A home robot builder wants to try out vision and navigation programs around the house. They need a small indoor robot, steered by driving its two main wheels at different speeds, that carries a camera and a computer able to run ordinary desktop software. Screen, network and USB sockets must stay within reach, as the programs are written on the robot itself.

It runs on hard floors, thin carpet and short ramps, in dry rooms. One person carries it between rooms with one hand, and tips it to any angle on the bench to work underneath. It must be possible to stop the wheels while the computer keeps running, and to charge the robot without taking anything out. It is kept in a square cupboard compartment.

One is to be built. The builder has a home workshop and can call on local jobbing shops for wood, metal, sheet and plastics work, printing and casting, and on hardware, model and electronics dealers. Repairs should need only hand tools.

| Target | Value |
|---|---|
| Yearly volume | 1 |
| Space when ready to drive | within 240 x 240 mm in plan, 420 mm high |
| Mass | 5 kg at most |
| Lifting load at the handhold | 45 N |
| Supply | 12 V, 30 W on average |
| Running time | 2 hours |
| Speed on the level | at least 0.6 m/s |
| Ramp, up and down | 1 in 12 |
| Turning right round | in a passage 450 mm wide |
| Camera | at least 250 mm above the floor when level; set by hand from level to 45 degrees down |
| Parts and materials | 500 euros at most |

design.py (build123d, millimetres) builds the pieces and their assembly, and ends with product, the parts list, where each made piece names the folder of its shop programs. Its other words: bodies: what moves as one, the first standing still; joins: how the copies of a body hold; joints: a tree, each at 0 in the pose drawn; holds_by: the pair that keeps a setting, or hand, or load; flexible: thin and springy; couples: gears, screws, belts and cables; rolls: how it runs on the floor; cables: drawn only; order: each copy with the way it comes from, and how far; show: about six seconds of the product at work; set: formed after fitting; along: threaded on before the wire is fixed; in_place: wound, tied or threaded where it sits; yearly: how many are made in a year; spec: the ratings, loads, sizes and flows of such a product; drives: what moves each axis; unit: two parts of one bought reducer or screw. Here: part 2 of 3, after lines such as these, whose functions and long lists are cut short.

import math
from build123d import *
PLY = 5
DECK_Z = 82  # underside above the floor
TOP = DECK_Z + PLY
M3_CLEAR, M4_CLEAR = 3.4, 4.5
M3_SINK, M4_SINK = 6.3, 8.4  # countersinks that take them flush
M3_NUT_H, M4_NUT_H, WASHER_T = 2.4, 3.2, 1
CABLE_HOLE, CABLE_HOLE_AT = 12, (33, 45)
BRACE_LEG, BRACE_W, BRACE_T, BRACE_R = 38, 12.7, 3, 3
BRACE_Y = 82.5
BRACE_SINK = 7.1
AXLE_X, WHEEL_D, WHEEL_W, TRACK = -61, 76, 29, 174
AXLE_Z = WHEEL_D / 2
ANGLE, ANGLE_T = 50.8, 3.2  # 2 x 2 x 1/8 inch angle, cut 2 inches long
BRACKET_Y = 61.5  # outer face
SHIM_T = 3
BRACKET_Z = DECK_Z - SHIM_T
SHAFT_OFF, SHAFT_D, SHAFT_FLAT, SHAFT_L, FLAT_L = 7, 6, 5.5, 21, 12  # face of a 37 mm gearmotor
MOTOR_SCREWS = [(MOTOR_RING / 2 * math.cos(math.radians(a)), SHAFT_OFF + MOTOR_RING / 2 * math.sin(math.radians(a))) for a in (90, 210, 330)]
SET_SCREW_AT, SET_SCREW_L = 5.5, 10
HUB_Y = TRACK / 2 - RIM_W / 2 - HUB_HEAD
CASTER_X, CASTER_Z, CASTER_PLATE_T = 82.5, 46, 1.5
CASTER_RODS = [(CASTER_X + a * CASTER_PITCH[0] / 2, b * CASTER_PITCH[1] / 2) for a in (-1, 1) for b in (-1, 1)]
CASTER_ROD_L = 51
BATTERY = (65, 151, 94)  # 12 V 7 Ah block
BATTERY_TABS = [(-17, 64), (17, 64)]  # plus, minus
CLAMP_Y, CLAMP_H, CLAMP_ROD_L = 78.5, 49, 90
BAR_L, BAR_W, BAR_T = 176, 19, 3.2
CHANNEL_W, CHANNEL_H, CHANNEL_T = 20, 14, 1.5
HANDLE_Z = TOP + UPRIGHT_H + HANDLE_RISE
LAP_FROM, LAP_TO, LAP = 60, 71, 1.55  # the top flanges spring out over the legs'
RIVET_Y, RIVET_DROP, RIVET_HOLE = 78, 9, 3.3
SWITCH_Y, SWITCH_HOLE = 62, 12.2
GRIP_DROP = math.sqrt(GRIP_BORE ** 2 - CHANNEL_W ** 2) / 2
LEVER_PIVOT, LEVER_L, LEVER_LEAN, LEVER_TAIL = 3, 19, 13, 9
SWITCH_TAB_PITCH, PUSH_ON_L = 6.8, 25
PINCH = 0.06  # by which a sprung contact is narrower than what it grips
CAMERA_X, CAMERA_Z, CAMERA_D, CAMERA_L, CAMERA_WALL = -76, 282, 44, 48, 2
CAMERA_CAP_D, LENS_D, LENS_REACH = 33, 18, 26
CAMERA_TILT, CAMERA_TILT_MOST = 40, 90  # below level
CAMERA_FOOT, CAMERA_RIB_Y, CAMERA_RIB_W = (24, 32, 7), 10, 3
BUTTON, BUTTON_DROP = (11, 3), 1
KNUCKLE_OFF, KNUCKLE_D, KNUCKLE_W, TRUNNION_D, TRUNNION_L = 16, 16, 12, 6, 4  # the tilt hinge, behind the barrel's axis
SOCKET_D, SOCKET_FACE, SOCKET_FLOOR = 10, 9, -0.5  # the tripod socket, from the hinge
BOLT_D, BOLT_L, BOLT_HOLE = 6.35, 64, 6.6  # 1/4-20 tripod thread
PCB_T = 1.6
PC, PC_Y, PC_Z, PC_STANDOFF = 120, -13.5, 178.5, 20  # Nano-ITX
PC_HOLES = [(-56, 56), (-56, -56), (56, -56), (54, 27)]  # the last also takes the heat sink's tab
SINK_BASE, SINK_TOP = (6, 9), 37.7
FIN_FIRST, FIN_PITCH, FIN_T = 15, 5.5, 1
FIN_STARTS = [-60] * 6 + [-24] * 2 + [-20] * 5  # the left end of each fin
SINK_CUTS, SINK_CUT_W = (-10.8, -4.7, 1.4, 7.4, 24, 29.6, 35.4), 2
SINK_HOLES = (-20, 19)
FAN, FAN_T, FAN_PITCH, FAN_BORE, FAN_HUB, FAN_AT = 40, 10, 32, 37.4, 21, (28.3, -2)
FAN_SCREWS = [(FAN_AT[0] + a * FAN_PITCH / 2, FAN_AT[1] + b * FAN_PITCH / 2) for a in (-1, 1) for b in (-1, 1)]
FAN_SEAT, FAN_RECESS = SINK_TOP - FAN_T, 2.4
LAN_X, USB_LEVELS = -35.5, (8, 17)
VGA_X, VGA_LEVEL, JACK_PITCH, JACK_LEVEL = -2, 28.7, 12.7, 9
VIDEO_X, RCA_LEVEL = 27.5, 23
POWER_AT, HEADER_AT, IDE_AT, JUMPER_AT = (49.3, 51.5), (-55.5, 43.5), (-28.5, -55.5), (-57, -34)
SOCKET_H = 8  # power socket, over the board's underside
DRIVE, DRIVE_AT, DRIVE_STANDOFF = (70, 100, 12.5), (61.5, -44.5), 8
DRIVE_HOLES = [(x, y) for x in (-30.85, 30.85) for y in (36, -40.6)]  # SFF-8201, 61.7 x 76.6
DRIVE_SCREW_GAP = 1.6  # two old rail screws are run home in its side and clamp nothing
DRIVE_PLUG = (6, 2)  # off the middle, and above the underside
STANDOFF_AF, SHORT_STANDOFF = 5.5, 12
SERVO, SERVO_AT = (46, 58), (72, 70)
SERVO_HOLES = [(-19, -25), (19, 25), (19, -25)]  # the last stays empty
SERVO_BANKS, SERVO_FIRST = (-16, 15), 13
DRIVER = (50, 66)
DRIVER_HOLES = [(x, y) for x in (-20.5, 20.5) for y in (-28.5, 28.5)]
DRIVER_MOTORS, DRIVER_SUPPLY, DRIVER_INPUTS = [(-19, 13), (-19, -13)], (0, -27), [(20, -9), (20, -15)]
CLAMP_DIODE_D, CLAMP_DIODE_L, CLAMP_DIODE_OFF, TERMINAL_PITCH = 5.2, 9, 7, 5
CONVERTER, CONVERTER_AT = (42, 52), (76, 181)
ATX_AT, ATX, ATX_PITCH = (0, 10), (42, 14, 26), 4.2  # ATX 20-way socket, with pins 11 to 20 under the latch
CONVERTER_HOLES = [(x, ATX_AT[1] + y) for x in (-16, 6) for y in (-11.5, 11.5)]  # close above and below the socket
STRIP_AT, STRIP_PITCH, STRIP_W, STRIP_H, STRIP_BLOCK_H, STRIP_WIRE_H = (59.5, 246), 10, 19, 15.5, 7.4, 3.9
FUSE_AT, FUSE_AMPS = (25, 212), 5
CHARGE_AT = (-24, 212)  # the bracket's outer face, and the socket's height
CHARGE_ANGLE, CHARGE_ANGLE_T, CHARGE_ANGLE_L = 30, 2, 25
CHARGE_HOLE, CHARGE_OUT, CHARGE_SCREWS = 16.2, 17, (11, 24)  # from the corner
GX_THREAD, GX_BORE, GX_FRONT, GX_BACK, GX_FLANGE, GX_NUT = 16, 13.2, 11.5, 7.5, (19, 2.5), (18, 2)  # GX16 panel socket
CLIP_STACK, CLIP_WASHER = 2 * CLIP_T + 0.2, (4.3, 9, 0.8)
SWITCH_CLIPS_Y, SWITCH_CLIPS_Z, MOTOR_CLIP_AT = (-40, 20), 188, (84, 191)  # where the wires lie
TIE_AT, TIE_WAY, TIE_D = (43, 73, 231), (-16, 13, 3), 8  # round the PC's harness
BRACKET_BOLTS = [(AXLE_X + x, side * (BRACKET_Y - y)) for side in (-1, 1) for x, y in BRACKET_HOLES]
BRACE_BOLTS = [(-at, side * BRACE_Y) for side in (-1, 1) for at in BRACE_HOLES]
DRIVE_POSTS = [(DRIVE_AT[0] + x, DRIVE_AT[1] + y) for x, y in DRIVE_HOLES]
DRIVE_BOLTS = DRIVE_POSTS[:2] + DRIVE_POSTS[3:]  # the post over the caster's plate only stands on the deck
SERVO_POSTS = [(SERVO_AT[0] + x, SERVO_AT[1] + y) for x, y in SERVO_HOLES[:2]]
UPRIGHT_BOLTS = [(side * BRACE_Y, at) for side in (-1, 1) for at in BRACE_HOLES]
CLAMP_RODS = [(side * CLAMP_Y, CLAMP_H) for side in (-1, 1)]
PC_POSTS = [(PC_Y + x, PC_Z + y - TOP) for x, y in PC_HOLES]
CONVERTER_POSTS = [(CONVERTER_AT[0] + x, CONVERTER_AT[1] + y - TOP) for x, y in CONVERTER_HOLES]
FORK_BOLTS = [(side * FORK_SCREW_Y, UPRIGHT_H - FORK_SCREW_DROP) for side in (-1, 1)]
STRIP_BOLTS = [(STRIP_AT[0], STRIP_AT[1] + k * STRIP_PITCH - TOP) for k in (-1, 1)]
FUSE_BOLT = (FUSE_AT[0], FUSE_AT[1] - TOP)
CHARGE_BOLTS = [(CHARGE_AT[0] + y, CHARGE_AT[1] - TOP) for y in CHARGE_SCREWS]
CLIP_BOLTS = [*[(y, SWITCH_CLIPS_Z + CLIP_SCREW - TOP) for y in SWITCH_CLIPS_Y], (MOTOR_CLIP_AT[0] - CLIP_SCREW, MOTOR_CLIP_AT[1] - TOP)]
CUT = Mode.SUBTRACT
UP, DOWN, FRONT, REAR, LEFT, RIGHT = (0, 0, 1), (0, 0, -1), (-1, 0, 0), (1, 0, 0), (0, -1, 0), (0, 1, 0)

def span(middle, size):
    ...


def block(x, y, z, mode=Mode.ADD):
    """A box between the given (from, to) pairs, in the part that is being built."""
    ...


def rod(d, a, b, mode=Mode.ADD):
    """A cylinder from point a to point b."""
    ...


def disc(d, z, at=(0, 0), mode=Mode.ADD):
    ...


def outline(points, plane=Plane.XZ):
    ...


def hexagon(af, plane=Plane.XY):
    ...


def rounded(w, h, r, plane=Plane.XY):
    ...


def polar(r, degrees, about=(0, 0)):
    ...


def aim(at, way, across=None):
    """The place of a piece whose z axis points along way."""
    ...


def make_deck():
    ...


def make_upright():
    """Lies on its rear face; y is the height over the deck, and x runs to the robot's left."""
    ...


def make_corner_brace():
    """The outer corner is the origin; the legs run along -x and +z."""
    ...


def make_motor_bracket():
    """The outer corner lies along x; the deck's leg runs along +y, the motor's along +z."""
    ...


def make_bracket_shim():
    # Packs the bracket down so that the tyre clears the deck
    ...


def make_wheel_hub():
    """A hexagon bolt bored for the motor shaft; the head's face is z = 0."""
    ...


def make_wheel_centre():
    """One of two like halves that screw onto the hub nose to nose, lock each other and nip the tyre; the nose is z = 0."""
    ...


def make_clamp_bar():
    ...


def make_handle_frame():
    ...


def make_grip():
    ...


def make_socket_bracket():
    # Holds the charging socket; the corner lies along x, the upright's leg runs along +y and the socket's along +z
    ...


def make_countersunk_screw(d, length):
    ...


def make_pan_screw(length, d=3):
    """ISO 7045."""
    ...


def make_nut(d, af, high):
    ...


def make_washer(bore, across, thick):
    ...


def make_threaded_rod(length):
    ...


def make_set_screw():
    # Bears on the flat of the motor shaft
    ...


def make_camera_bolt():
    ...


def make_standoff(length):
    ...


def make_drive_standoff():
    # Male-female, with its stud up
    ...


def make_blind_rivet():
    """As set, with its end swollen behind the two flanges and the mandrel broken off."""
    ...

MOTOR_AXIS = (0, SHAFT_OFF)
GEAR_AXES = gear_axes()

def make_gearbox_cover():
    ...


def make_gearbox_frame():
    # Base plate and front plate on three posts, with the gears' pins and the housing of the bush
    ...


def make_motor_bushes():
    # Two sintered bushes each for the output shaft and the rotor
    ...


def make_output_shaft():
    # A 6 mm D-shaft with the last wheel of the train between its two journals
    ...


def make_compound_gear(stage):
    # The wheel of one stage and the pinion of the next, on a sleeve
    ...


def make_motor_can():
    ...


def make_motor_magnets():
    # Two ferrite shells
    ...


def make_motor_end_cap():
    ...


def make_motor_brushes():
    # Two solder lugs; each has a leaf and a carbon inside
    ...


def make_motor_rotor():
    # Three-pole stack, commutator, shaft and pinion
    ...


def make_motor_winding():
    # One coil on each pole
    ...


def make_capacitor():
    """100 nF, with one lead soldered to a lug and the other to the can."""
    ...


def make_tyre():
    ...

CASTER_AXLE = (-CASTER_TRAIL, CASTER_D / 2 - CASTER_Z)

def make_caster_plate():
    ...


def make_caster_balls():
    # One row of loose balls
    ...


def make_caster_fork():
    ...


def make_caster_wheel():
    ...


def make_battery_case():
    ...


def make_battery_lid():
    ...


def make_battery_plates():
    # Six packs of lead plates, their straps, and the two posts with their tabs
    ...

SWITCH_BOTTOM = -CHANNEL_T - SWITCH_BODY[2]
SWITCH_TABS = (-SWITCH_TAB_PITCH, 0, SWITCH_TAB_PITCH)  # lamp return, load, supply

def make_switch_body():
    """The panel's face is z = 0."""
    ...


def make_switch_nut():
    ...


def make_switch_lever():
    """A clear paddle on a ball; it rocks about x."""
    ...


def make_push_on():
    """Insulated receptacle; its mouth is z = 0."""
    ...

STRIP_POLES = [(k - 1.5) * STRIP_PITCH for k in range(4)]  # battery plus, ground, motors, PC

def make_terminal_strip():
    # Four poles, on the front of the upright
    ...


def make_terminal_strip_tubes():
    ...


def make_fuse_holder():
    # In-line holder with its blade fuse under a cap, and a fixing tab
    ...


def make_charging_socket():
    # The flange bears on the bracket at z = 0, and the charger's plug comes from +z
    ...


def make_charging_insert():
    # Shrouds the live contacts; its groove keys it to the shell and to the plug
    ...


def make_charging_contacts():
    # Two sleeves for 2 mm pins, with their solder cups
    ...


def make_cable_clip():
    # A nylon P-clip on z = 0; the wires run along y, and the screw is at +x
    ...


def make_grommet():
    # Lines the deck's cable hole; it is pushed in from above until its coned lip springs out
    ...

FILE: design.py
def make_cable_tie():
    """Drawn round a bundle that runs along z, with its tail cut off."""
    with BuildPart() as tie:
        block((TIE_D / 2, TIE_D / 2 + 3.6), span(0, 5), span(0, 4.7))
        fillet(tie.edges(), 0.6)
        disc(TIE_D + 2, span(0, 2.5))
        disc(TIE_D, span(0, 2.5), mode=CUT)
    return tie.part


def make_inline_plug(rows):
    """A round plug along z from rows of (z, diameter)."""
    with BuildPart() as plug:
        revolve(outline([(0, rows[0][0]), *[(d / 2, z) for z, d in rows], (0, rows[-1][0])]), Axis.Z)
    return plug.part


def make_drive_plug(w, t, length):
    """A four-way power plug; its wires enter at z = 0."""
    with BuildPart() as plug:
        block(span(0, w), span(0, t), (0, length))
        chamfer(plug.edges().filter_by(Axis.Z).group_by(Axis.Y)[0], t / 5)
        for k in range(4):
            disc(t / 2.4, (length / 2, length), ((k - 1.5) * w / 4.6, 0), CUT)
            block(span((k - 1.5) * w / 4.6, w / 12), (t / 2 - 0.6, t / 2), (length / 4, length), CUT)
    return plug.part


def make_usb_plug(w, t, length, shell):
    """A moulded plug whose shell, (w, t, length), points to -z; its sides and strain relief are ribbed."""
    with BuildPart() as plug:
        loft([rounded(a, b, 1.5, Plane.XY.offset(z)) for z, a, b in ((0, w, t), (0.75 * length, w, t), (length, 0.6 * w, t - 1))], ruled=True)
        for k in range(4):
            disc(t - 1.2 - 0.5 * k, (length + 2.5 * k + 0.7, length + 2.5 * (k + 1)))
        disc(t - 3.4, (length, length + 10))
        with Locations(*[(side * w / 2, 0, length * (0.18 + 0.05 * k)) for side in (-1, 1) for k in range(5)]):
            Box(0.8, t, length / 45, mode=CUT)
        block(span(0, shell[0]), span(0, shell[1]), (-shell[2], 0))
    return plug.part


def make_usb_socket():
    """The moulded end of a bracket lead, with two screw ears."""
    with BuildPart() as socket:
        loft([rounded(a, b, 3, Plane.XY.offset(z)) for z, a, b in ((0, 8, 7.5), (8, 10, 9), (10, 16, 11), (28, 17, 11))], ruled=True)
        for side in (-1, 1):
            disc(6, (18, 28), (side * 9.5, 0))
            disc(2.5, (22, 28), (side * 9.5, 0), CUT)
        block(span(0, 12.5), span(0, 5), (19, 28), CUT)
    return socket.part


def make_header_plug(w, t, length):
    """A crimp housing that stands on a pin header."""
    with BuildPart() as plug:
        block(span(0, w), span(0, t), (0, length))
        for x, y in header_pins(round(w / 2.54), round(t / 2.54)):
            block(span(x, PIN), span(y, PIN - PINCH), (0, PIN_L + 0.5), CUT)
    return plug.part


PIN, PIN_L, PIN_BASE = 0.64, 6, 2.5  # 2.54 mm pin headers


def header_pins(nx, ny, at=(0, 0)):
    return [(at[0] + (i - (nx - 1) / 2) * 2.54, at[1] + (j - (ny - 1) / 2) * 2.54) for i in range(nx) for j in range(ny)]


def make_header_pins(headers):
    with BuildPart() as pins:
        with Locations(*[(x, y, PCB_T + PIN_BASE + PIN_L / 2) for header in headers for x, y in header_pins(*header)]):
            Box(PIN, PIN, PIN_L)
    return pins.part


def header_bases(headers):
    for nx, ny, (x, y) in headers:
        block(span(x, nx * 2.54), span(y, ny * 2.54), (PCB_T, PCB_T + PIN_BASE))


def make_bare_board(size, holes):
    with BuildPart() as board:
        with BuildSketch():
            Rectangle(*size)
            with Locations(*holes):
                Circle(3.2 / 2, mode=CUT)
        extrude(amount=PCB_T)
    return board.part


def make_chips(rows, cans=()):
    """Parts on a board: rows of (x, y, length, width, height), and cans of (x, y, diameter, height)."""
    with BuildPart() as chips:
        for x, y, length, width, high in rows:
            block(span(x, length), span(y, width), (PCB_T, PCB_T + high))
        for x, y, d, high in cans:
            disc(d, (PCB_T, PCB_T + high), (x, y))
    return chips.part


# ---------------------------------------------------------------- webcam
# Built looking level: the barrel's axis is y, the lens is at -x, the cord at +x and the foot below.
# The whole barrel tilts on a knuckle, whose tripod socket swings from straight back to straight down.

CAMERA_R, CAMERA_END, CAMERA_CORD_X = CAMERA_D / 2, CAMERA_L / 2, CAMERA_D / 2 + 2
HINGE_X, HINGE_Z = polar(KNUCKLE_OFF, -CAMERA_TILT)


def along_y(d, x, z, width, mode=Mode.ADD):
    rod(d, (x, -width / 2, z), (x, width / 2, z), mode)


def make_camera_housing():
    neck = SOCKET_D + 0.2
    with BuildPart() as housing:
        along_y(CAMERA_D, 0, 0, CAMERA_L)
        fillet(housing.edges().filter_by(GeomType.CIRCLE), 1.2)
        extrude(rounded(*CAMERA_FOOT[:2], 2), CAMERA_R + CAMERA_FOOT[2], dir=DOWN)
        with Locations(*[aim((CAMERA_R - 6, side * CAMERA_RIB_Y, 0), RIGHT) for side in (-1, 1)]):  # ribs that guard the cord
            Cylinder(9, CAMERA_RIB_W)
        fillet(housing.edges().filter_by(GeomType.CIRCLE).filter_by(lambda edge: abs(edge.radius - 9) < 0.01), 0.8)
        rod(8, (0, 0, 0), (CAMERA_CORD_X, 0, 0))
        with BuildSketch(Plane.XZ):  # the room inside, round the knuckle's seat
            Circle(CAMERA_R - CAMERA_WALL)
            with Locations((HINGE_X, HINGE_Z)):
                Circle(KNUCKLE_D / 2 + 5, mode=CUT)
        extrude(amount=CAMERA_END - 4, both=True, mode=CUT)
        rod(LENS_D, (-8, 0, 0), (-LENS_REACH, 0, 0))  # lens tube
        rod(LENS_D - 5, (-8, 0, 0), (-LENS_REACH, 0, 0), CUT)
        along_y(KNUCKLE_D + 0.2, HINGE_X, HINGE_Z, KNUCKLE_W - PINCH, CUT)
        along_y(TRUNNION_D + 0.06, HINGE_X, HINGE_Z, KNUCKLE_W + 2 * TRUNNION_L + 0.4, CUT)
        block((HINGE_X - neck / 2, CAMERA_D), span(0, neck), (-CAMERA_D, HINGE_Z + neck / 2), CUT)  # the slot's ends stop the socket
        for side in (-1, 1):
            rod(CAMERA_CAP_D, (0, side * (CAMERA_END - 1), 0), (0, side * CAMERA_END, 0), CUT)
    return housing.part


def make_camera_knuckle():
    # The housing's cheeks nip its flanks; the 1/4-20 socket points to +x
    with BuildPart() as knuckle:
        along_y(KNUCKLE_D, 0, 0, KNUCKLE_W)
        along_y(TRUNNION_D, 0, 0, KNUCKLE_W + 2 * TRUNNION_L)
        rod(SOCKET_D, (0, 0, 0), (SOCKET_FACE, 0, 0))
        rod(BOLT_D, (SOCKET_FLOOR, 0, 0), (SOCKET_FACE, 0, 0), CUT)
    return knuckle.part


def button_outline(grow, z):
    with BuildSketch(Plane.XY.offset(z)) as slot:
        with Locations((0, -BUTTON_DROP)):
            SlotOverall(BUTTON[0] + grow, BUTTON[1] + grow)
    return slot.sketch


def make_camera_cap():
    """Slightly domed, with a dished slot for the button."""
    with BuildPart() as cap:
        with BuildSketch(Plane.XZ):
            with BuildLine():
                Polyline((0, 2), (0, 0), (CAMERA_CAP_D / 2, 0), (CAMERA_CAP_D / 2, 1))
                TangentArc((0, 2), (CAMERA_CAP_D / 2, 1), tangent=(1, 0))
            make_face()
        revolve(axis=Axis.Z)
        extrude(button_outline(0.2, 0), 2, mode=CUT)
        loft([button_outline(0.2, 1.3), button_outline(2.6, 2.1)], mode=CUT)
    return cap.part


def make_camera_button():
    with BuildPart() as button:
        extrude(button_outline(0, 0), 2.3)
        fillet(button.edges().group_by(Axis.Z)[-1], 0.6)
    return button.part


def make_camera_insert(reach, thick):
    # The lens or the sensor board, in the lens tube
    with BuildPart() as insert:
        rod(LENS_D - 5, (thick - reach, 0, 0), (-reach, 0, 0))
    return insert.part


# ---------------------------------------------------------------- PC

PORT_FACE = PC / 2
PC_HEADERS = [(2, 4, HEADER_AT), (2, 8, (HEADER_AT[0], 27)), (2, 5, (-48.5, 52)), (1, 2, JUMPER_AT)]
IDE = (48, 6)  # 44-way socket, 2 mm pitch
IDE_TONGUE = (43, 2.5, 4)
USB_SHELL, MINI_USB_SHELL = (12, 4.5, 12), (6.8, 3, 7)


def port(d, x, level, top, bottom=PORT_FACE, mode=Mode.ADD):
    rod(d, (x, bottom, level), (x, top, level), mode)


def d_shape(w, h, y):
    return outline([(-w / 2, -h / 2), (w / 2, -h / 2), (w / 2 - 1.2, h / 2), (1.2 - w / 2, h / 2)], Plane((VGA_X, y, VGA_LEVEL), REAR, LEFT))


def make_pc_chips():
    with BuildPart() as chips:
        header_bases(PC_HEADERS)
        for x, y, size in ((FAN_AT[0], FAN_AT[1], 31), (-5, -5, 27), (10, -35, 22)):  # processor and bridges
            block(span(x, size), span(y, size), (PCB_T, SINK_BASE[0]))
        block(span(VIDEO_X, 14.5), (48, PORT_FACE - 0.5), (PCB_T, 37))
        block(span(POWER_AT[0], 21), span(POWER_AT[1], 9), (PCB_T, SOCKET_H))
        block(span(POWER_AT[0], 18), span(POWER_AT[1], 6 - PINCH), (PCB_T + 1, SOCKET_H), CUT)
        block(span(IDE_AT[0], IDE[0]), span(IDE_AT[1], IDE[1]), (PCB_T, 5))
        block(span(IDE_AT[0], IDE_TONGUE[0]), span(IDE_AT[1], IDE_TONGUE[1]), (5, 5 + IDE_TONGUE[2]))
        block((-59, -48), (-16, -2), (PCB_T, 14))  # keyboard header's shroud
        block((-51.4, -47), (-49, -27), (PCB_T, 15))  # clock cell's holder
        block((-46, -26), (-26, -20), (PCB_T, 9))
        block((-59, -55), (-51, -46), (PCB_T, 7))  # 5 V socket
        for x, y in ((-57, 12), (-51, 12), (-57, 5), (-51, 5), (-42, 26), (-34, 26), (-24.2, 50), (-23, 40), (41, 34), (42, 58), (53, 58)):
            block(span(x, 4), span(y, 3), (PCB_T, PCB_T + 2.5))
    return chips.part


def make_pc_memory():
    # SO-DIMM and its socket on the back of the board
    with BuildPart() as memory:
        block(span(5, 72), (-48, -42), (-5, 0))
        block(span(5, 67.6), (-42, -14), (-3.5, -2.5))
        for k in range(4):
            block(span(5 + (k - 1.5) * 15, 10), (-38, -17), (-4.6, -3.5))
    return memory.part


def make_pc_shields():
    """The bright metal: network and USB stack, VGA shell, video plate and sockets, clock cell."""
    with BuildPart() as shields:
        block(span(LAN_X, 17), (36, PORT_FACE + 0.5), (PCB_T, 32))
        block(span(LAN_X, 17.6), (PORT_FACE - 3, PORT_FACE + 0.5), (PCB_T, 32.3))  # the front plate's folded edge
        for level in USB_LEVELS:
            block(span(LAN_X, USB_SHELL[0]), (PORT_FACE - 9, PORT_FACE + 1), span(level, USB_SHELL[1] - PINCH), CUT)
        block(span(LAN_X, 12), (PORT_FACE - 14, PORT_FACE + 1), (22, 30.5), CUT)  # RJ45
        with Locations(*[(LAN_X + k - 3.5, PORT_FACE - 7, 22.5) for k in range(8)]):  # its contacts
            Box(0.45, 10, 1)
        for side in (-1, 1):  # spring fingers
            block(span(LAN_X + side * 5.5, 2), (PORT_FACE - 9, PORT_FACE - 2), (32, 32.7))
            for level in (10, 23):
                block(span(LAN_X + side * 8.5, 1.4), (PORT_FACE - 10, PORT_FACE - 3), span(level, 2))
        block(span(VGA_X, 31), (PORT_FACE - 0.5, PORT_FACE + 0.5), span(VGA_LEVEL, 12.5))
        extrude(d_shape(17, 8.4, PORT_FACE), 6, dir=RIGHT)
        extrude(d_shape(15.6, 7.2, PORT_FACE + 0.5), 6, dir=RIGHT, mode=CUT)
        for side in (-1, 1):
            extrude(hexagon(4.8, Plane((VGA_X + side * 12.5, PORT_FACE, VGA_LEVEL), REAR, RIGHT)), 5.5)
            port(2.6, VGA_X + side * 12.5, VGA_LEVEL, PORT_FACE + 6, PORT_FACE + 1, CUT)
        block(span(VGA_X, 35), (PORT_FACE - 0.5, PORT_FACE), span(JACK_LEVEL, 9))
        block(span(VIDEO_X, 14.5), (PORT_FACE - 0.5, PORT_FACE), (PCB_T, 37))
        for outside, bore, level, high in ((11.5, 9.5, JACK_LEVEL, 1.5), (8.4, 7, RCA_LEVEL, 8), (4.5, 2.6, 34, 0.8)):
            port(outside, VIDEO_X, level, PORT_FACE + high)
            port(bore, VIDEO_X, level, PORT_FACE + high, PORT_FACE - 0.5, CUT)
        rod(20, (-54.6, -38, 15), (-51.4, -38, 15))
    return shields.part


def make_pc_port_block():
    """The blue body of the VGA and audio stack, with the VGA insert."""
    with BuildPart() as ports:
        block(span(VGA_X, 39), (46, PORT_FACE - 0.5), (PCB_T, 17))
        block(span(VGA_X, 35), (53, PORT_FACE - 0.5), (17, 35))
        block(span(VGA_X, 18), (39.5, 53), (PCB_T, 33))
        block(span(VGA_X, 14), (55, PORT_FACE), (16, 21), CUT)
        for side in (-1, 1):  # windows for the shell's catches
            block(span(VGA_X + side * 17.5, 3), (54.5, 56.5), span(VGA_LEVEL, 7), CUT)
        extrude(d_shape(15.6, 7.2, PORT_FACE + 0.5), 6, dir=RIGHT)
        for row in (-1, 0, 1):
            for k in range(5):
                port(1, VGA_X + (k - 2) * 2.3 + 0.55 * (1 if row else -1), VGA_LEVEL + 2 * row, PORT_FACE + 7, PORT_FACE + 3, CUT)
    return ports.part


def make_jack(outside, bore, high):
    with BuildPart() as jack:
        disc(outside, (0, high))
        disc(bore, (0.5, high), mode=CUT)
    return jack.part


def make_heat_sink():
    fins = [(FIN_FIRST - k * FIN_PITCH, start) for k, start in enumerate(FIN_STARTS)]
    top, right = 22.5, PC / 2
    with BuildPart() as sink:
        block((FIN_STARTS[-1], right), (fins[-1][0] - FIN_T / 2, top), SINK_BASE)
        block((-40, right), span((fins[0][0] + fins[5][0]) / 2, 5 * FIN_PITCH + FIN_T), SINK_BASE)
        for y, start in fins:
            block((start, right), span(y, FIN_T), (SINK_BASE[0], SINK_TOP))
        block((-61, -40), (-20, 20), (0, 17), CUT)  # room for the headers
        block((-29, right), (top - 1.5, top), (SINK_BASE[0], 32))  # top wall and its stepped lip
        block((-29, right), (top - 0.2, top + 1.2), (30.5, SINK_TOP))
        block((PC_HOLES[-1][0] - 5, right), (top, PC_HOLES[-1][1] + 5), SINK_BASE)  # fixing tab on its foot
        disc(6, (PCB_T, SINK_BASE[0]), PC_HOLES[-1])
        disc(M3_CLEAR, (PCB_T, SINK_BASE[1]), PC_HOLES[-1], CUT)
        for x in SINK_HOLES:
            rod(2.5, (x, top - 1.5, 33.5), (x, top + 1.2, 33.5), CUT)
        for x in SINK_CUTS:
            block(span(x, SINK_CUT_W), (-PC, PC), (SINK_BASE[1] + 1, SINK_TOP), CUT)
        block(span(FAN_AT[0], FAN + 0.4), span(FAN_AT[1], FAN + 0.4), (FAN_SEAT, SINK_TOP), CUT)
        for at in FAN_SCREWS:  # tapped posts between the fins
            disc(6.4, (SINK_BASE[1], FAN_SEAT), at)
            disc(3, (FAN_SEAT - 6, FAN_SEAT), at, CUT)
    return sink.part


def make_fan_frame():
    """Its struts and hub are on top, at z = FAN_T."""
    with BuildPart() as frame:
        extrude(rounded(FAN, FAN, 3), FAN_T)
        disc(FAN_BORE, (0, FAN_T), mode=CUT)
        disc(FAN_HUB, (FAN_T - 1.5, FAN_T))
        for k in range(4):
            with Locations(Rot(0, 0, 90 * k + 10)):
                block((-FAN_BORE / 2 - 0.3, -5), span(-3, 2.4), (FAN_T - 1.5, FAN_T))
        disc(3, (1.5, FAN_T - 1))
        disc(5, (0.6, 1.5))
        with Locations((0, 0, FAN_T)):
            with GridLocations(FAN_PITCH, FAN_PITCH, 2, 2):
                CounterBoreHole(M3_CLEAR / 2, 3, FAN_RECESS)
    return frame.part


def make_fan_rotor():
    low, high = 1.6, FAN_T - 1.6
    with BuildPart() as rotor:
        for k in range(7):
            with Locations(Rot(0, 0, 360 / 7 * k) * Location((FAN_BORE / 2 - 4, 0, (low + high) / 2), (35, 0, 0))):
                Box(11, 10, 0.8)
        disc(FAN_BORE - 1.2, (low, high), mode=Mode.INTERSECT)
        disc(FAN_HUB, (low, high))
        disc(3.06, (low, high), mode=CUT)
    return rotor.part


def make_power_plug():
    with BuildPart() as plug:
        block(span(0, 21), span(0, 9), (0, 11))
        block(span(0, 18), span(0, 6), (PCB_T + 1 - SOCKET_H, 0))
        block(span(0, 4), (4.5, 6), (0, 9))  # latch
    return plug.part


# ---------------------------------------------------------------- hard drive and ribbon

def make_drive_base():
    w, length, high = DRIVE
    with BuildPart() as base:
        extrude(rounded(w, length, 2), high - 0.8)
        block(span(0, w - 14), span(0, length - 4), (0, 1.6), CUT)
        for side in (-1, 1):  # grooves above the side rails
            block(span(side * w / 2, 1.4), span(0, length - 8), (6, 8), CUT)
        disc(66.5, (4.5, high), (0, -14), CUT)
        block(span(0, 56), (5, 45), (4.5, high), CUT)
        for x, y in DRIVE_HOLES:
            disc(3, (0, 3.5), (x, y), CUT)
        for _, y in DRIVE_HOLES[:2]:
            rod(3, (w / 2 - 2.4, y, 3), (w / 2, y, 3), CUT)
        block(span(DRIVE_PLUG[0], IDE_TONGUE[0]), (length / 2, length / 2 + IDE_TONGUE[2]), span(DRIVE_PLUG[1], IDE_TONGUE[1]))
    return base.part


def make_drive_cover():
    w, length, high = DRIVE
    with BuildPart() as cover:
        extrude(rounded(w - 0.6, length - 0.6, 2, Plane.XY.offset(high - 0.8)), 0.4)
        with BuildSketch(Plane.XY.offset(high - 0.4)) as raised:
            Rectangle(w - 5, length - 5)
            chamfer(raised.vertices(), 9)
        extrude(amount=0.4)
        with Locations((0, 0, high - 0.4)):
            with GridLocations(w - 7, length - 7, 2, 2):
                Cylinder(2, 0.4, align=(Align.CENTER, Align.CENTER, Align.MIN))
                Cylinder(0.8, 1, mode=CUT)
    return cover.part


def make_drive_platters():
    # Spindle, two discs and the head arm
    with BuildPart() as platters:
        disc(20, (4.5, 11), (0, -14))
        for z in (6, 9):
            disc(65, (z, z + 0.7), (0, -14))
        disc(9, (4.5, 11), (16, 28))
        extrude(outline([(12, 30), (20, 26), (16, 0), (14, 0)], Plane.XY.offset(7.5)), 0.7, dir=UP)
    return platters.part


def make_drive_board():
    with BuildPart() as board:
        block(span(0, DRIVE[0] - 14), span(0, DRIVE[1] - 4), (-1, 1.6))
        block(span(0, DRIVE[0]), (-36, 31), (-1, 0))
    return board.part


def make_ribbon_plug(length):
    with BuildPart() as plug:
        block(span(0, IDE[0]), span(0, IDE[1]), (0, length))
        block(span(0, IDE[0] - 4), (-IDE[1] / 2, 1 - IDE[1] / 2), span(0.7 * length, 0.8), CUT)  # the joint of its cap
        block(span(0, IDE_TONGUE[0]), span(0, IDE_TONGUE[1] - PINCH), (0, IDE_TONGUE[2]), CUT)
    return plug.part


# The ribbon's two edges, from the PC down to the fold and from there over to the drive
RIBBON_DOWN = [((36, -64, 123), (36, -20, 123)), ((44, -66, 121), (47, -22.5, 119.5)), ((53, -69, 113), (66, -27.5, 110.5)),
               ((62, -71.5, 109), (88, -33, 108.8)), ((68.5, -73.5, 108.5), (101, -36, 108.5))]
RIBBON_FOLD = 3.4
RIBBON_OVER = [((66, -55, 114), (100, -26, 119)), ((62.5, -30, 117), (98, -15, 128.5)), ((57, -7, 120), (95, -4, 132.5)),
               ((50, 7, 116), (92, 7.5, 126)), ((46, 9.5, 108), (90, 10.5, 111)), ((45.5, 9.5, 100), (89.5, 9.5, 100))]


def make_ribbon():
    # Its 44 cores are drawn as ridges on one band
    def section(a, b, way):
        a, b = Vector(a), Vector(b)
        out = (b - a).cross(Vector(way)).normalized()
        ridges = [(a + (b - a) * k / 44, out * (0.36 + 0.09 * (k % 2))) for k in range(45)]
        return Face(Wire.make_polygon([p + h for p, h in ridges] + [p - h for p, h in ridges[::-1]]))

    def run(rows, first, last):
        middles = [(Vector(a) + Vector(b)) / 2 for a, b in rows]
        ways = [first, *[after - before for before, after in zip(middles, middles[2:])], last]
        return [section(a, b, way) for (a, b), way in zip(rows, ways)]

    a, b = (Vector(p) for p in RIBBON_DOWN[-1])
    rise = Vector(0, 0, RIBBON_FOLD)
    down = run(RIBBON_DOWN, REAR, REAR)
    with BuildPart() as ribbon:
        runs = [loft(down, mode=Mode.PRIVATE), revolve(down[-1], Axis(a + rise / 2, a - b), 180, mode=Mode.PRIVATE),
                loft(run([(a + rise, b + rise), *RIBBON_OVER], FRONT, DOWN), mode=Mode.PRIVATE)]
        skin = [face for part in runs for face in part.faces() if len(face.edges()) == 4]
        add(Solid(Shell([down[0], *skin, section(*RIBBON_OVER[-1], DOWN)])))
    return ribbon.part


# ---------------------------------------------------------------- servo controller, motor driver and converter

SERVO_HEADERS = [(3, 8, (x, SERVO_FIRST - 3.5 * 2.54)) for x in SERVO_BANKS]
MINI_USB_X, MINI_USB_LEVEL = -7, PCB_T + 2
SERVO_TERMINAL = (5.5, 23.5)


def make_servo_chips():
    with BuildPart() as chips:
        header_bases(SERVO_HEADERS)
        add(make_chips([(0, 2.5, 6, 11, 2), (3, -23.5, 5, 6, 1.6), (16, -15, 11, 10, 9), (-11, 24.5, 11, 6, 5), (-17, -17, 6, 4, 3), (-11, 24.5, 3, 2, 8)],
                       [(16, 18.5, 5, 11), (-18, 18.5, 6.3, 11)]))
        block((11.5, 17), span(-15, 8), (PCB_T + 3, PCB_T + 9), CUT)
    return chips.part


def make_servo_metal():
    """Mini USB socket, chip leads and small parts."""
    with BuildPart() as metal:
        block(span(MINI_USB_X, 8), (-SERVO[1] / 2, -20), (PCB_T, PCB_T + 4))
        block(span(MINI_USB_X, MINI_USB_SHELL[0]), (-SERVO[1] / 2, -23), span(MINI_USB_LEVEL, MINI_USB_SHELL[1] - PINCH), CUT)
        add(make_chips([(side * 3.8, 2.5, 1.6, 9.5, 0.8) for side in (-1, 1)] + [(3 + side * 3.2, -23.5, 1.4, 5, 0.7) for side in (-1, 1)]
                       + [(x, -15, 2, 3.2, 1) for x in (-9, -5, -1, 3, 7)] + [(10, -23.5, 2.5, 4.5, 1.5)]))
    return metal.part


def make_screw_terminal():
    """Two poles; the wires enter from +y."""
    with BuildPart() as terminal:
        block(span(0, 2 * TERMINAL_PITCH), span(0, 7.5), (0, 10))
        chamfer(terminal.edges().filter_by(Axis.X).group_by(Axis.Z)[-1], 1.5)
        for x in span(0, TERMINAL_PITCH):
            disc(3.4, (7, 10), (x, 0), CUT)
            block(span(x, 3), (1, 4), (1.5, 5), CUT)
    return terminal.part


DRIVER_HEADERS = [(3, 1, at) for at in DRIVER_INPUTS]


def make_driver_chips():
    # Bridges and shunt of each channel, controller, set-up socket and bulk capacitor
    with BuildPart() as chips:
        header_bases(DRIVER_HEADERS)
        add(make_chips([*[(x, y, *size) for _, y in DRIVER_MOTORS for x, size in ((-7, (10, 15, 3.5)), (3, (3.2, 6.4, 0.8)))],
                        (14, 8, 10, 10, 1.6), (0, 29, 8, 8, 4)], [(-18, 0, 8, 11.5)]))
    return chips.part


def make_clamp_diode():
    # Lies on the driver's solder side, with a lead on each pad of the supply terminal
    lead_d, end, level = 1, CLAMP_DIODE_L / 2 + 1.5, CLAMP_DIODE_D / 2
    with BuildPart() as diode:
        rod(CLAMP_DIODE_D, (-CLAMP_DIODE_L / 2, CLAMP_DIODE_OFF, level), (CLAMP_DIODE_L / 2, CLAMP_DIODE_OFF, level))
        for side in (-1, 1):
            bend, pad = (side * end, CLAMP_DIODE_OFF, level), (side * TERMINAL_PITCH / 2, 0)
            rod(lead_d, (0, CLAMP_DIODE_OFF, level), bend)
            rod(lead_d, bend, (*pad, 1))
            with Locations(bend):
                Sphere(0.7 * lead_d)
            disc(3, (0, 2), pad)
    return diode.part


def make_converter_socket():
    # The 20-way socket with its plug in
    with BuildPart() as socket:
        block(span(0, ATX[0]), span(0, ATX[1]), (0, ATX[2]))
        block(span(0, ATX[0]), span(0, ATX[1]), (12, 12.6), CUT)
        block(span(0, ATX[0] - 2), span(0, ATX[1] - 2), (12, 12.6))
        block(span(0, 6), (ATX[1] / 2, ATX[1] / 2 + 2), (8, ATX[2] - 3))
        with Locations((0, 0, ATX[2])):
            with GridLocations(ATX_PITCH, ATX_PITCH, 10, 2):
                Box(3.2, 3.2, 4, mode=CUT)
    return socket.part


# ---------------------------------------------------------------- places

SIDES = (-1, 1)  # left, right
PC_PLACE = aim((PLY + PC_STANDOFF, PC_Y, PC_Z), REAR, RIGHT)
FAN_PLACE = PC_PLACE * Pos(*FAN_AT, FAN_SEAT)
DRIVE_PLACE = Pos(*DRIVE_AT, TOP + DRIVE_STANDOFF)
SERVO_PLACE = Pos(*SERVO_AT, TOP + SHORT_STANDOFF)
DRIVER_PLACE = aim((0, 0, DECK_Z - SHORT_STANDOFF), DOWN, REAR)
CONVERTER_PLACE = aim((PLY + SHORT_STANDOFF, *CONVERTER_AT), REAR, RIGHT)
STRIP_PLACE = aim((0, *STRIP_AT), FRONT, UP)
FUSE_PLACE = aim((0, *FUSE_AT), FRONT, RIGHT)
CHARGE_PLACE = aim((-CHARGE_OUT, CHARGE_AT[0] + CHARGE_ANGLE_T, CHARGE_AT[1]), LEFT, DOWN)
CLIP_PLACES = [*[aim((0, y, SWITCH_CLIPS_Z), FRONT, UP) for y in SWITCH_CLIPS_Y], aim((0, *MOTOR_CLIP_AT), FRONT, LEFT)]
TIE_PLACE = aim(TIE_AT, TIE_WAY, (-TIE_WAY[1], TIE_WAY[0], 0))
BATTERY_PLACE = Pos(-BATTERY[0] / 2, 0, TOP)
HANDLE_PLACE = Pos(PLY / 2, 0, HANDLE_Z)
CAMERA_PLACE = Location((CAMERA_X, 0, CAMERA_Z), (0, -CAMERA_TILT, 0))
CAMERA_ENDS = [CAMERA_PLACE * aim((0, side * (CAMERA_END - 1), 0), (0, side, 0), (-side, 0, 0)) for side in SIDES]

KNUCKLE_PLACE = Pos(CAMERA_X + KNUCKLE_OFF, 0, CAMERA_Z)
CASTER_PLACE = Pos(CASTER_X, 0, CASTER_Z)
SWITCH_PLACES = [HANDLE_PLACE * Pos(0, side * SWITCH_Y, 0) for side in SIDES]
RIVET_PLACES = [HANDLE_PLACE * aim((face * (CHANNEL_W / 2 + LAP), side * RIVET_Y, -RIVET_DROP), (face, 0, 0)) for face in (1, -1) for side in SIDES]
BRACKET_PLACES = [aim((AXLE_X, side * BRACKET_Y, BRACKET_Z), DOWN, (side, 0, 0)) for side in SIDES]


def on_axle(side, y):
    return aim((AXLE_X, side * y, AXLE_Z), (0, side, 0), (-side, 0, 0))


GEARBOX_PLACES = [on_axle(side, BRACKET_Y - ANGLE_T) for side in SIDES]
MOTOR_PLACES = [place * Pos(*MOTOR_AXIS) for place in GEARBOX_PLACES]
DC_PLACE = aim((36, 79, 247), (-40, 39, 16))
FLOPPY_PLACE = aim((70, 60, 221), (0, 9, 8), (-18, -8, 9))
MOLEX_PLACE = aim((55, 54, 214), DOWN, REAR)
GREY_PLACES = [aim((37, 49, 121.5), (0, 26, 8), (0, -8, 26)), aim((53, 34, 117), RIGHT, UP)]
BOARDS = [(PC_PLACE, PC_HOLES[:-1]), (CONVERTER_PLACE, CONVERTER_HOLES), (DRIVER_PLACE, DRIVER_HOLES), (SERVO_PLACE, SERVO_HOLES[:2])]
SERVO_PLUGS = [SERVO_PLACE * Pos(x, SERVO_FIRST, PCB_T + PIN_BASE) for x in SERVO_BANKS] + [DRIVER_PLACE * Pos(*at, PCB_T + PIN_BASE) for at in DRIVER_INPUTS]
DRIVER_TERMINALS = [DRIVER_PLACE * Location((*at, PCB_T), turn) for at, turn in zip([*DRIVER_MOTORS, DRIVER_SUPPLY], (90, 90, 180))]
CASTER_NUTS = [(TOP + WASHER_T, UP), (DECK_Z - WASHER_T, DOWN), (CASTER_Z, UP), (CASTER_Z - CASTER_PLATE_T, DOWN)]
MOULDED_PLACE = aim((24, 50, TOP + 10), RIGHT)


def point(place, *at):
    return (place * Pos(*at)).position


def on_upright(holes, x, way):
    return [aim((x, y, TOP + height), way) for y, height in holes]


def on_deck(holes, z, way):
    return [aim((x, y, z), way) for x, y in holes]


if __name__ == "__main__":
    nut_m3, nut_m4, washer_m4 = make_nut(3, 5.5, M3_NUT_H), make_nut(4, 7, M4_NUT_H), make_washer(4.3, 12, WASHER_T)
    pan = {length: make_pan_screw(length) for length in (4, 6, 10, 12, 16)}
    sunk = {size: make_countersunk_screw(*size) for size in ((3, 6), (3, 10), (4, 16))}
    long_standoff, short_standoff, drive_standoff = make_standoff(PC_STANDOFF), make_standoff(SHORT_STANDOFF), make_drive_standoff()
    brace, bracket, shim, hub, centre, tyre = make_corner_brace(), make_motor_bracket(), make_bracket_shim(), make_wheel_hub(), make_wheel_centre(), make_tyre()
    cover, gear_frame, bushes, shaft = make_gearbox_cover(), make_gearbox_frame(), make_motor_bushes(), make_output_shaft()
    can, magnets, end_cap = make_motor_can(), make_motor_magnets(), make_motor_end_cap()
    brushes, rotor, winding = make_motor_brushes(), make_motor_rotor(), make_motor_winding()
    gears, capacitor, set_screw = [make_compound_gear(k) for k in range(3)], make_capacitor(), make_set_screw()
    caster_rod, clamp_rod, rivet = make_threaded_rod(CASTER_ROD_L), make_threaded_rod(CLAMP_ROD_L), make_blind_rivet()
    switch_body, switch_nut, lever, push_on = make_switch_body(), make_switch_nut(), make_switch_lever(), make_push_on()
    camera_cap, camera_button, audio_jack, usb_socket = make_camera_cap(), make_camera_button(), make_jack(6.6, 4, 3.5), make_usb_socket()
    clip, clip_screw, clip_washer, terminal = make_cable_clip(), make_pan_screw(12, 4), make_washer(*CLIP_WASHER), make_screw_terminal()
    usb_plug, servo_plug = make_usb_plug(16, 8.6, 33, USB_SHELL), make_header_plug(7.6, 2.5, 14)
    proud = BRACE_T + (M4_SINK - BRACE_SINK) / 2  # the top of a brace screw's head, from the wood
    rod_top = TOP + WASHER_T + M4_NUT_H + 0.6
    fork = PLY / 2 + CHANNEL_T

    assembly = Compound(children=[
        Location((0, 0, DECK_Z)) * make_deck(),  # Deck-1
        aim((PLY, 0, TOP), FRONT, LEFT) * make_upright(),  # Upright-1
        *[Location((0, side * BRACE_Y, TOP)) * brace for side in SIDES],  # Corner brace
        *[place * sunk[4, 16] for place in on_deck(BRACE_BOLTS, TOP + proud, UP) + on_upright(UPRIGHT_BOLTS, -proud, FRONT)],  # Brace screw
        *[place * washer_m4 for place in on_deck(BRACE_BOLTS, DECK_Z, DOWN) + on_upright(UPRIGHT_BOLTS, PLY, REAR)],  # Brace washer
        *[place * nut_m4 for place in on_deck(BRACE_BOLTS, DECK_Z - WASHER_T, DOWN) + on_upright(UPRIGHT_BOLTS, PLY + WASHER_T, REAR)],  # Brace nut

        *[place * Pos(0, 0, -SHIM_T) * shim for place in BRACKET_PLACES],  # Bracket shim
        *[place * bracket for place in BRACKET_PLACES],  # Motor bracket
        *[place * sunk[4, 16] for place in on_deck(BRACKET_BOLTS, TOP, UP)],  # Bracket screw
        *[place * nut_m4 for place in on_deck(BRACKET_BOLTS, BRACKET_Z - ANGLE_T, DOWN)],  # Bracket nut
        *[place * cover for place in GEARBOX_PLACES],  # Gearbox cover
        *[place * gear_frame for place in GEARBOX_PLACES],  # Gearbox frame
        *[place * bushes for place in GEARBOX_PLACES],  # Motor bushes
        *[place * shaft for place in GEARBOX_PLACES],  # Output shaft
        *[place * GEAR_AXES[1] * gears[0] for place in GEARBOX_PLACES],  # First gear
        *[place * GEAR_AXES[2] * gears[1] for place in GEARBOX_PLACES],  # Second gear
        *[place * GEAR_AXES[3] * gears[2] for place in GEARBOX_PLACES],  # Third gear
        *[place * GEAR_AXES[0] * rotor for place in GEARBOX_PLACES],  # Motor rotor
        *[place * GEAR_AXES[0] * winding for place in GEARBOX_PLACES],  # Motor winding
        *[place * can for place in MOTOR_PLACES],  # Motor can
        *[place * magnets for place in MOTOR_PLACES],  # Motor magnets
        *[place * end_cap for place in MOTOR_PLACES],  # Motor end cap
        *[place * brushes for place in MOTOR_PLACES],  # Motor brushes
        *[place * Rot(0, 0, turn) * capacitor for place in MOTOR_PLACES for turn in (0, 180)],  # Capacitor
        *[place * Pos(*at, ANGLE_T) * sunk[3, 6] for place in GEARBOX_PLACES for at in MOTOR_SCREWS],  # Motor screw
        *[on_axle(side, HUB_Y) * hub for side in SIDES],  # Wheel hub
        *[on_axle(side, HUB_Y) * aim((SHAFT_D / 2 - SHAFT_FLAT - SET_SCREW_L, 0, SET_SCREW_AT), FRONT) * set_screw for side in SIDES],  # Set screw
        *[on_axle(side, TRACK / 2) * Rot(turn, 0, 0) * centre for side in SIDES for turn in (180, 0)],  # Wheel centre
        *[on_axle(side, TRACK / 2) * tyre for side in SIDES],  # Tyre

        CASTER_PLACE * make_caster_plate(),  # Caster plate-1
        CASTER_PLACE * make_caster_balls(),  # Caster balls-1
        CASTER_PLACE * make_caster_fork(),  # Caster fork-1
        CASTER_PLACE * aim((CASTER_AXLE[0], 0, CASTER_AXLE[1]), RIGHT) * make_caster_wheel(),  # Caster wheel-1
        *[place * caster_rod for place in on_deck(CASTER_RODS, rod_top, UP)],  # Caster rod
        *[place * washer_m4 for place in on_deck(CASTER_RODS, TOP, UP) + on_deck(CASTER_RODS, DECK_Z, DOWN)],  # Caster washer
        *[place * nut_m4 for z, way in CASTER_NUTS for place in on_deck(CASTER_RODS, z, way)],  # Caster nut

        BATTERY_PLACE * make_battery_case(),  # Battery case-1
        BATTERY_PLACE * make_battery_lid(),  # Battery lid-1
        BATTERY_PLACE * make_battery_plates(),  # Battery plates-1
        aim((-BATTERY[0], 0, TOP + CLAMP_H), FRONT, LEFT) * make_clamp_bar(),  # Clamp bar-1
        *[place * clamp_rod for place in on_upright(CLAMP_RODS, -BATTERY[0] - BAR_T - M4_NUT_H - 1.6, FRONT)],  # Clamp rod
        *[place * washer_m4 for place in on_upright(CLAMP_RODS, PLY, REAR)],  # Clamp washer
        *[place * nut_m4 for place in on_upright(CLAMP_RODS, PLY + WASHER_T, REAR) + on_upright(CLAMP_RODS, -BATTERY[0] - BAR_T, FRONT)],  # Clamp nut

        HANDLE_PLACE * make_handle_frame(),  # Handle frame-1
        HANDLE_PLACE * aim((0, 0, -GRIP_DROP), RIGHT) * make_grip(),  # Grip-1
        *[place * rivet for place in RIVET_PLACES],  # Corner rivet
        *[place * pan[12] for place in on_upright(FORK_BOLTS, PLY / 2 + fork, REAR)],  # Handle screw
        *[place * nut_m3 for place in on_upright(FORK_BOLTS, PLY / 2 - fork, FRONT)],  # Handle nut
        SWITCH_PLACES[0] * switch_body,  # PC switch-1
        SWITCH_PLACES[0] * switch_nut,  # PC switch nut-1
        SWITCH_PLACES[0] * Location((0, 0, LEVER_PIVOT), (LEVER_LEAN, 0, 0)) * lever,  # Blue lever-1
        SWITCH_PLACES[1] * switch_body,  # Motor switch-1
        SWITCH_PLACES[1] * switch_nut,  # Motor switch nut-1
        SWITCH_PLACES[1] * Location((0, 0, LEVER_PIVOT), (LEVER_LEAN, 0, 0)) * lever,  # Red lever-1
        *[place * aim((0, SWITCH_TABS[0], SWITCH_BOTTOM), DOWN, REAR) * push_on for place in SWITCH_PLACES],  # Blue push-on
        BATTERY_PLACE * Pos(*BATTERY_TABS[1], BATTERY[2] + 0.5) * push_on,  # Blue push-on-3
        *[place * aim((0, y, SWITCH_BOTTOM), DOWN, REAR) * push_on for place in SWITCH_PLACES for y in SWITCH_TABS[1:]],  # Red push-on
        BATTERY_PLACE * Pos(*BATTERY_TABS[0], BATTERY[2] + 0.5) * push_on,  # Red push-on-5

        aim((PLY, 0, CAMERA_Z), REAR, (0, 4, 1)) * make_camera_bolt(),  # Camera bolt-1
        aim((0, 0, CAMERA_Z), FRONT) * make_washer(6.6, 14, 1.2),  # Camera washer-1
        aim((-1.2, 0, CAMERA_Z), FRONT) * make_nut(BOLT_D, 11.1, 5.5),  # Camera nut-1
        KNUCKLE_PLACE * make_camera_knuckle(),  # Camera knuckle-1
        CAMERA_PLACE * make_camera_housing(),  # Camera housing-1
        *[place * camera_cap for place in CAMERA_ENDS],  # Camera cap
        *[place * camera_button for place in CAMERA_ENDS],  # Camera button
        CAMERA_PLACE * make_camera_insert(LENS_REACH - 2, 4),  # Camera lens-1
        CAMERA_PLACE * make_camera_insert(9.6, PCB_T),  # Camera sensor-1

        *[place * long_standoff for place in on_upright(PC_POSTS, PLY, REAR)],  # PC standoff
        *[place * sunk[3, 10] for place in on_upright(PC_POSTS + CONVERTER_POSTS, 0, FRONT) + on_deck(DRIVER_HOLES, TOP, UP)],  # Standoff screw
        *[place * short_standoff for place in on_upright(CONVERTER_POSTS, PLY, REAR) + on_deck(DRIVER_HOLES, DECK_Z, DOWN) + on_deck(SERVO_POSTS, TOP, UP)],  # Short standoff
        *[place * Pos(*at, PCB_T) * pan[6] for place, holes in BOARDS for at in holes],  # Board screw
        *[place * pan[10] for place in on_deck(SERVO_POSTS + DRIVE_BOLTS, DECK_Z, DOWN)],  # Deck screw
        PC_PLACE * make_bare_board((PC, PC), PC_HOLES),  # PC board-1
        PC_PLACE * make_pc_chips(),  # PC chips-1
        PC_PLACE * make_header_pins(PC_HEADERS),  # PC pins-1
        PC_PLACE * make_pc_memory(),  # PC memory-1
        PC_PLACE * make_pc_shields(),  # PC shields-1
        PC_PLACE * make_pc_port_block(),  # PC port block-1
        PC_PLACE * make_chips([(-32, 31, 12, 4, 9), (-26, -31, 5, 8, 9)]),  # PC fan sockets-1
        PC_PLACE * aim((VGA_X - JACK_PITCH, PORT_FACE, JACK_LEVEL), RIGHT) * audio_jack,  # Microphone jack-1
        PC_PLACE * aim((VGA_X, PORT_FACE, JACK_LEVEL), RIGHT) * audio_jack,  # Line-in jack-1
        PC_PLACE * aim((VGA_X + JACK_PITCH, PORT_FACE, JACK_LEVEL), RIGHT) * audio_jack,  # Line-out jack-1
        PC_PLACE * aim((VIDEO_X, PORT_FACE - 0.5, RCA_LEVEL), RIGHT) * make_jack(7, 3.2, 8.5),  # Video jack-1
        PC_PLACE * Pos(*JUMPER_AT, PCB_T + PIN_BASE) * make_header_plug(2.5, 5, 8),  # PC jumper-1
        PC_PLACE * make_heat_sink(),  # Heat sink-1
        PC_PLACE * Pos(*PC_HOLES[-1], SINK_BASE[1]) * pan[16],  # Sink screw-1
        FAN_PLACE * make_fan_frame(),  # Fan frame-1
        FAN_PLACE * make_fan_rotor(),  # Fan rotor-1
        *[PC_PLACE * Pos(*at, SINK_TOP - FAN_RECESS) * pan[12] for at in FAN_SCREWS],  # Fan screw
        *[PC_PLACE * aim((LAN_X, PORT_FACE + 3, level), RIGHT, REAR) * usb_plug for level in USB_LEVELS],  # USB plug
        PC_PLACE * Pos(*HEADER_AT, PCB_T + PIN_BASE) * make_header_plug(5, 10, 8),  # Header plug-1
        PC_PLACE * Pos(*POWER_AT, SOCKET_H) * make_power_plug(),  # Power plug-1

        *[place * drive_standoff for place in on_deck(DRIVE_POSTS, TOP, UP)],  # Drive standoff
        DRIVE_PLACE * make_drive_base(),  # Drive base-1
        DRIVE_PLACE * make_drive_cover(),  # Drive cover-1
        DRIVE_PLACE * make_drive_platters(),  # Drive platters-1
        DRIVE_PLACE * make_drive_board(),  # Drive board-1
        *[DRIVE_PLACE * aim((DRIVE[0] / 2 + DRIVE_SCREW_GAP, y, 3), REAR) * pan[4] for _, y in DRIVE_HOLES[:2]],  # Drive side screw
        PC_PLACE * Pos(*IDE_AT, 5) * make_ribbon_plug(6),  # Ribbon plug-1
        DRIVE_PLACE * aim((DRIVE_PLUG[0], DRIVE[1] / 2, DRIVE_PLUG[1]), RIGHT, REAR) * make_ribbon_plug(13),  # Ribbon end plug-1
        Location((0, 0, 0)) * make_ribbon(),  # Ribbon cable-1

        SERVO_PLACE * make_bare_board(SERVO, SERVO_HOLES),  # Servo board-1
        SERVO_PLACE * make_servo_chips(),  # Servo chips-1
        SERVO_PLACE * make_servo_metal(),  # Servo socket-1
        SERVO_PLACE * make_header_pins(SERVO_HEADERS),  # Servo pins-1
        SERVO_PLACE * Pos(*SERVO_TERMINAL, PCB_T) * terminal,  # Servo terminal-1
        *[place * servo_plug for place in SERVO_PLUGS],  # Servo plug
        SERVO_PLACE * aim((MINI_USB_X, -SERVO[1] / 2 - 1, MINI_USB_LEVEL), LEFT, REAR) * make_usb_plug(11, 7.6, 13, MINI_USB_SHELL),  # Mini USB plug-1
        DRIVER_PLACE * make_bare_board(DRIVER, DRIVER_HOLES),  # Motor driver-1
        DRIVER_PLACE * make_driver_chips(),  # Driver chips-1
        DRIVER_PLACE * make_header_pins(DRIVER_HEADERS),  # Driver pins-1
        *[place * terminal for place in DRIVER_TERMINALS],  # Driver terminal
        DRIVER_PLACE * aim((*DRIVER_SUPPLY, 0), DOWN, FRONT) * make_clamp_diode(),  # Clamp diode-1
        Location((*CABLE_HOLE_AT, DECK_Z)) * make_grommet(),  # Grommet-1

        CONVERTER_PLACE * make_bare_board(CONVERTER, CONVERTER_HOLES),  # Converter board-1
        CONVERTER_PLACE * make_chips([(-5, -18, 12, 12, 8), (15, -20, 8, 8, 2), (14, -9, 10, 8, 5)], [(-16, -10, 8, 11), (-5, -6, 8, 11)]),  # Converter parts-1
        CONVERTER_PLACE * Pos(*ATX_AT, PCB_T) * make_converter_socket(),  # Converter socket-1
        STRIP_PLACE * make_terminal_strip(),  # Terminal strip-1
        STRIP_PLACE * make_terminal_strip_tubes(),  # Terminal tubes-1
        *[place * pan[16] for place in on_upright(STRIP_BOLTS, -STRIP_BLOCK_H, FRONT)],  # Strip screw
        FUSE_PLACE * make_fuse_holder(),  # Fuse holder-1
        FUSE_PLACE * Pos(0, 0, 2) * pan[10],  # Fuse screw-1
        *[place * nut_m3 for place in on_upright([*STRIP_BOLTS, FUSE_BOLT], PLY, REAR)],  # Strip nut
        DC_PLACE * make_inline_plug([(0, 9), (18, 9), (20, 6)]),  # DC plug-1
        DC_PLACE * make_inline_plug([(-12, 12), (-9.5, 12), (-9.5, 10.5), (-4, 10.5), (-4, 8), (0, 8)]),  # DC jack-1
        DC_PLACE * make_inline_plug([(-38, 5), (-22, 7), (-20, 10), (-12, 10)]),  # DC jack sleeve-1
        FLOPPY_PLACE * make_drive_plug(13, 5, 15),  # Spare drive plug-1
        MOLEX_PLACE * make_drive_plug(19, 8, 23),  # Spare power plug-1
        *[place * usb_socket for place in GREY_PLACES],  # USB socket
        MOULDED_PLACE * make_inline_plug([(0, 7), (3, 15), (7, 20), (14, 20), (18, 17), (19, 12), (24, 11), (25.5, 8)]),  # Spare moulded plug-1
        TIE_PLACE * make_cable_tie(),  # Harness tie-1

        aim((0, *CHARGE_AT), FRONT, UP) * make_socket_bracket(),  # Socket bracket-1
        *[place * pan[10] for place in on_upright(CHARGE_BOLTS, -CHARGE_ANGLE_T, FRONT)],  # Socket bracket screw
        *[place * nut_m3 for place in on_upright(CHARGE_BOLTS, PLY, REAR)],  # Socket bracket nut
        CHARGE_PLACE * make_charging_socket(),  # Charging socket-1
        CHARGE_PLACE * make_charging_insert(),  # Charging insert-1
        CHARGE_PLACE * make_charging_contacts(),  # Charging contacts-1
        CHARGE_PLACE * Pos(0, 0, CHARGE_ANGLE_T) * make_nut(GX_THREAD, *GX_NUT),  # Charging nut-1
        *[place * clip for place in CLIP_PLACES],  # Cable clip
        *[place * clip_washer for place in on_upright(CLIP_BOLTS, -CLIP_STACK, FRONT)],  # Clip washer
        *[place * clip_screw for place in on_upright(CLIP_BOLTS, -CLIP_STACK - CLIP_WASHER[2], FRONT)],  # Clip screw
        *[place * nut_m4 for place in on_upright(CLIP_BOLTS, PLY, REAR)],  # Clip nut
    ])


# ---------------------------------------------------------------- cables

def lead(d, colour, *points, first=()):
    """A cable through the given points; first names the bodies of those at its start that aren't on the chassis."""
    points = [Vector(p) for p in points]
    ways = [(points[min(k + 1, len(points) - 1)] - p).normalized() + (p - points[max(k - 1, 0)]).normalized() if 0 < k < len(points) - 1
            else points[min(k + 1, len(points) - 1)] - points[max(k - 1, 0)] for k, p in enumerate(points)]
    bodies = [*first, *["chassis"] * len(points)]
    return {"d": d, "finish": f"{colour} plastic", "through": [[body, [round(v, 2) for v in p], [round(v, 3) for v in way.normalized()]]
                                                               for body, p, way in zip(bodies, points, ways)]}


def bundle(d, colours, step, *points):
    """Wires side by side, each a step from the last."""
    return [lead(d, colour, *[Vector(p) + Vector(step) * (k - (len(colours) - 1) / 2) for p in points]) for k, colour in enumerate(colours)]


def out_of(place, at, way, length=6):
    """Two points that lead straight out of a terminal."""
    return [point(place, *at), point(place, *(Vector(at) + Vector(way) * length))]


def pole(k, side):
    return out_of(STRIP_PLACE, (STRIP_POLES[k], side * (STRIP_W / 2 - 2), STRIP_WIRE_H), (0, side, 0))


def switch_tab(side, k):
    return out_of(SWITCH_PLACES[side > 0], (0, SWITCH_TABS[k], SWITCH_BOTTOM - PUSH_ON_L + 5), DOWN, 8)


def driver_input(k):
    return out_of(DRIVER_PLACE, (*DRIVER_INPUTS[k], PCB_T + 15.5), UP, 4)[::-1]


def battery_tab(k):
    return out_of(BATTERY_PLACE, (*BATTERY_TABS[k], BATTERY[2] + PUSH_ON_L - 5), UP, 8)


PLUS, GROUND, MOTORS, COMPUTER = range(4)
RED, BLACK, YELLOW, ORANGE, BROWN, PALE = "#b3202e", "#161616", "#e8b820", "#e8762a", "#6b3a28", "#d9d6cf"
GREEN, WHITE, GREY, VIOLET = "#58b070", "#eeeeee", "#8a8a8a", "#4b2a6b"
DRIVER_WIRE_Z = DECK_Z - SHORT_STANDOFF - PCB_T - 4
POWER_X = PLY + PC_STANDOFF + SOCKET_H + 11
# Colour and ATX pin of each wire. To the mainboard: power good, ground, power on, ground, 5 V, 12 V, 3.3 V, 5 V standby.
MAINBOARD_WIRES = [(GREY, 8), (BLACK, 7), (GREEN, 14), (BLACK, 17), (RED, 6), (YELLOW, 10), (ORANGE, 2), (VIOLET, 9)]
DRIVE_WIRES = [(YELLOW, 10), (BLACK, 15), (BLACK, 13), (RED, 4)]  # both spare plugs: 12 V, ground, ground, 5 V; pin 10 takes two wires in one crimp
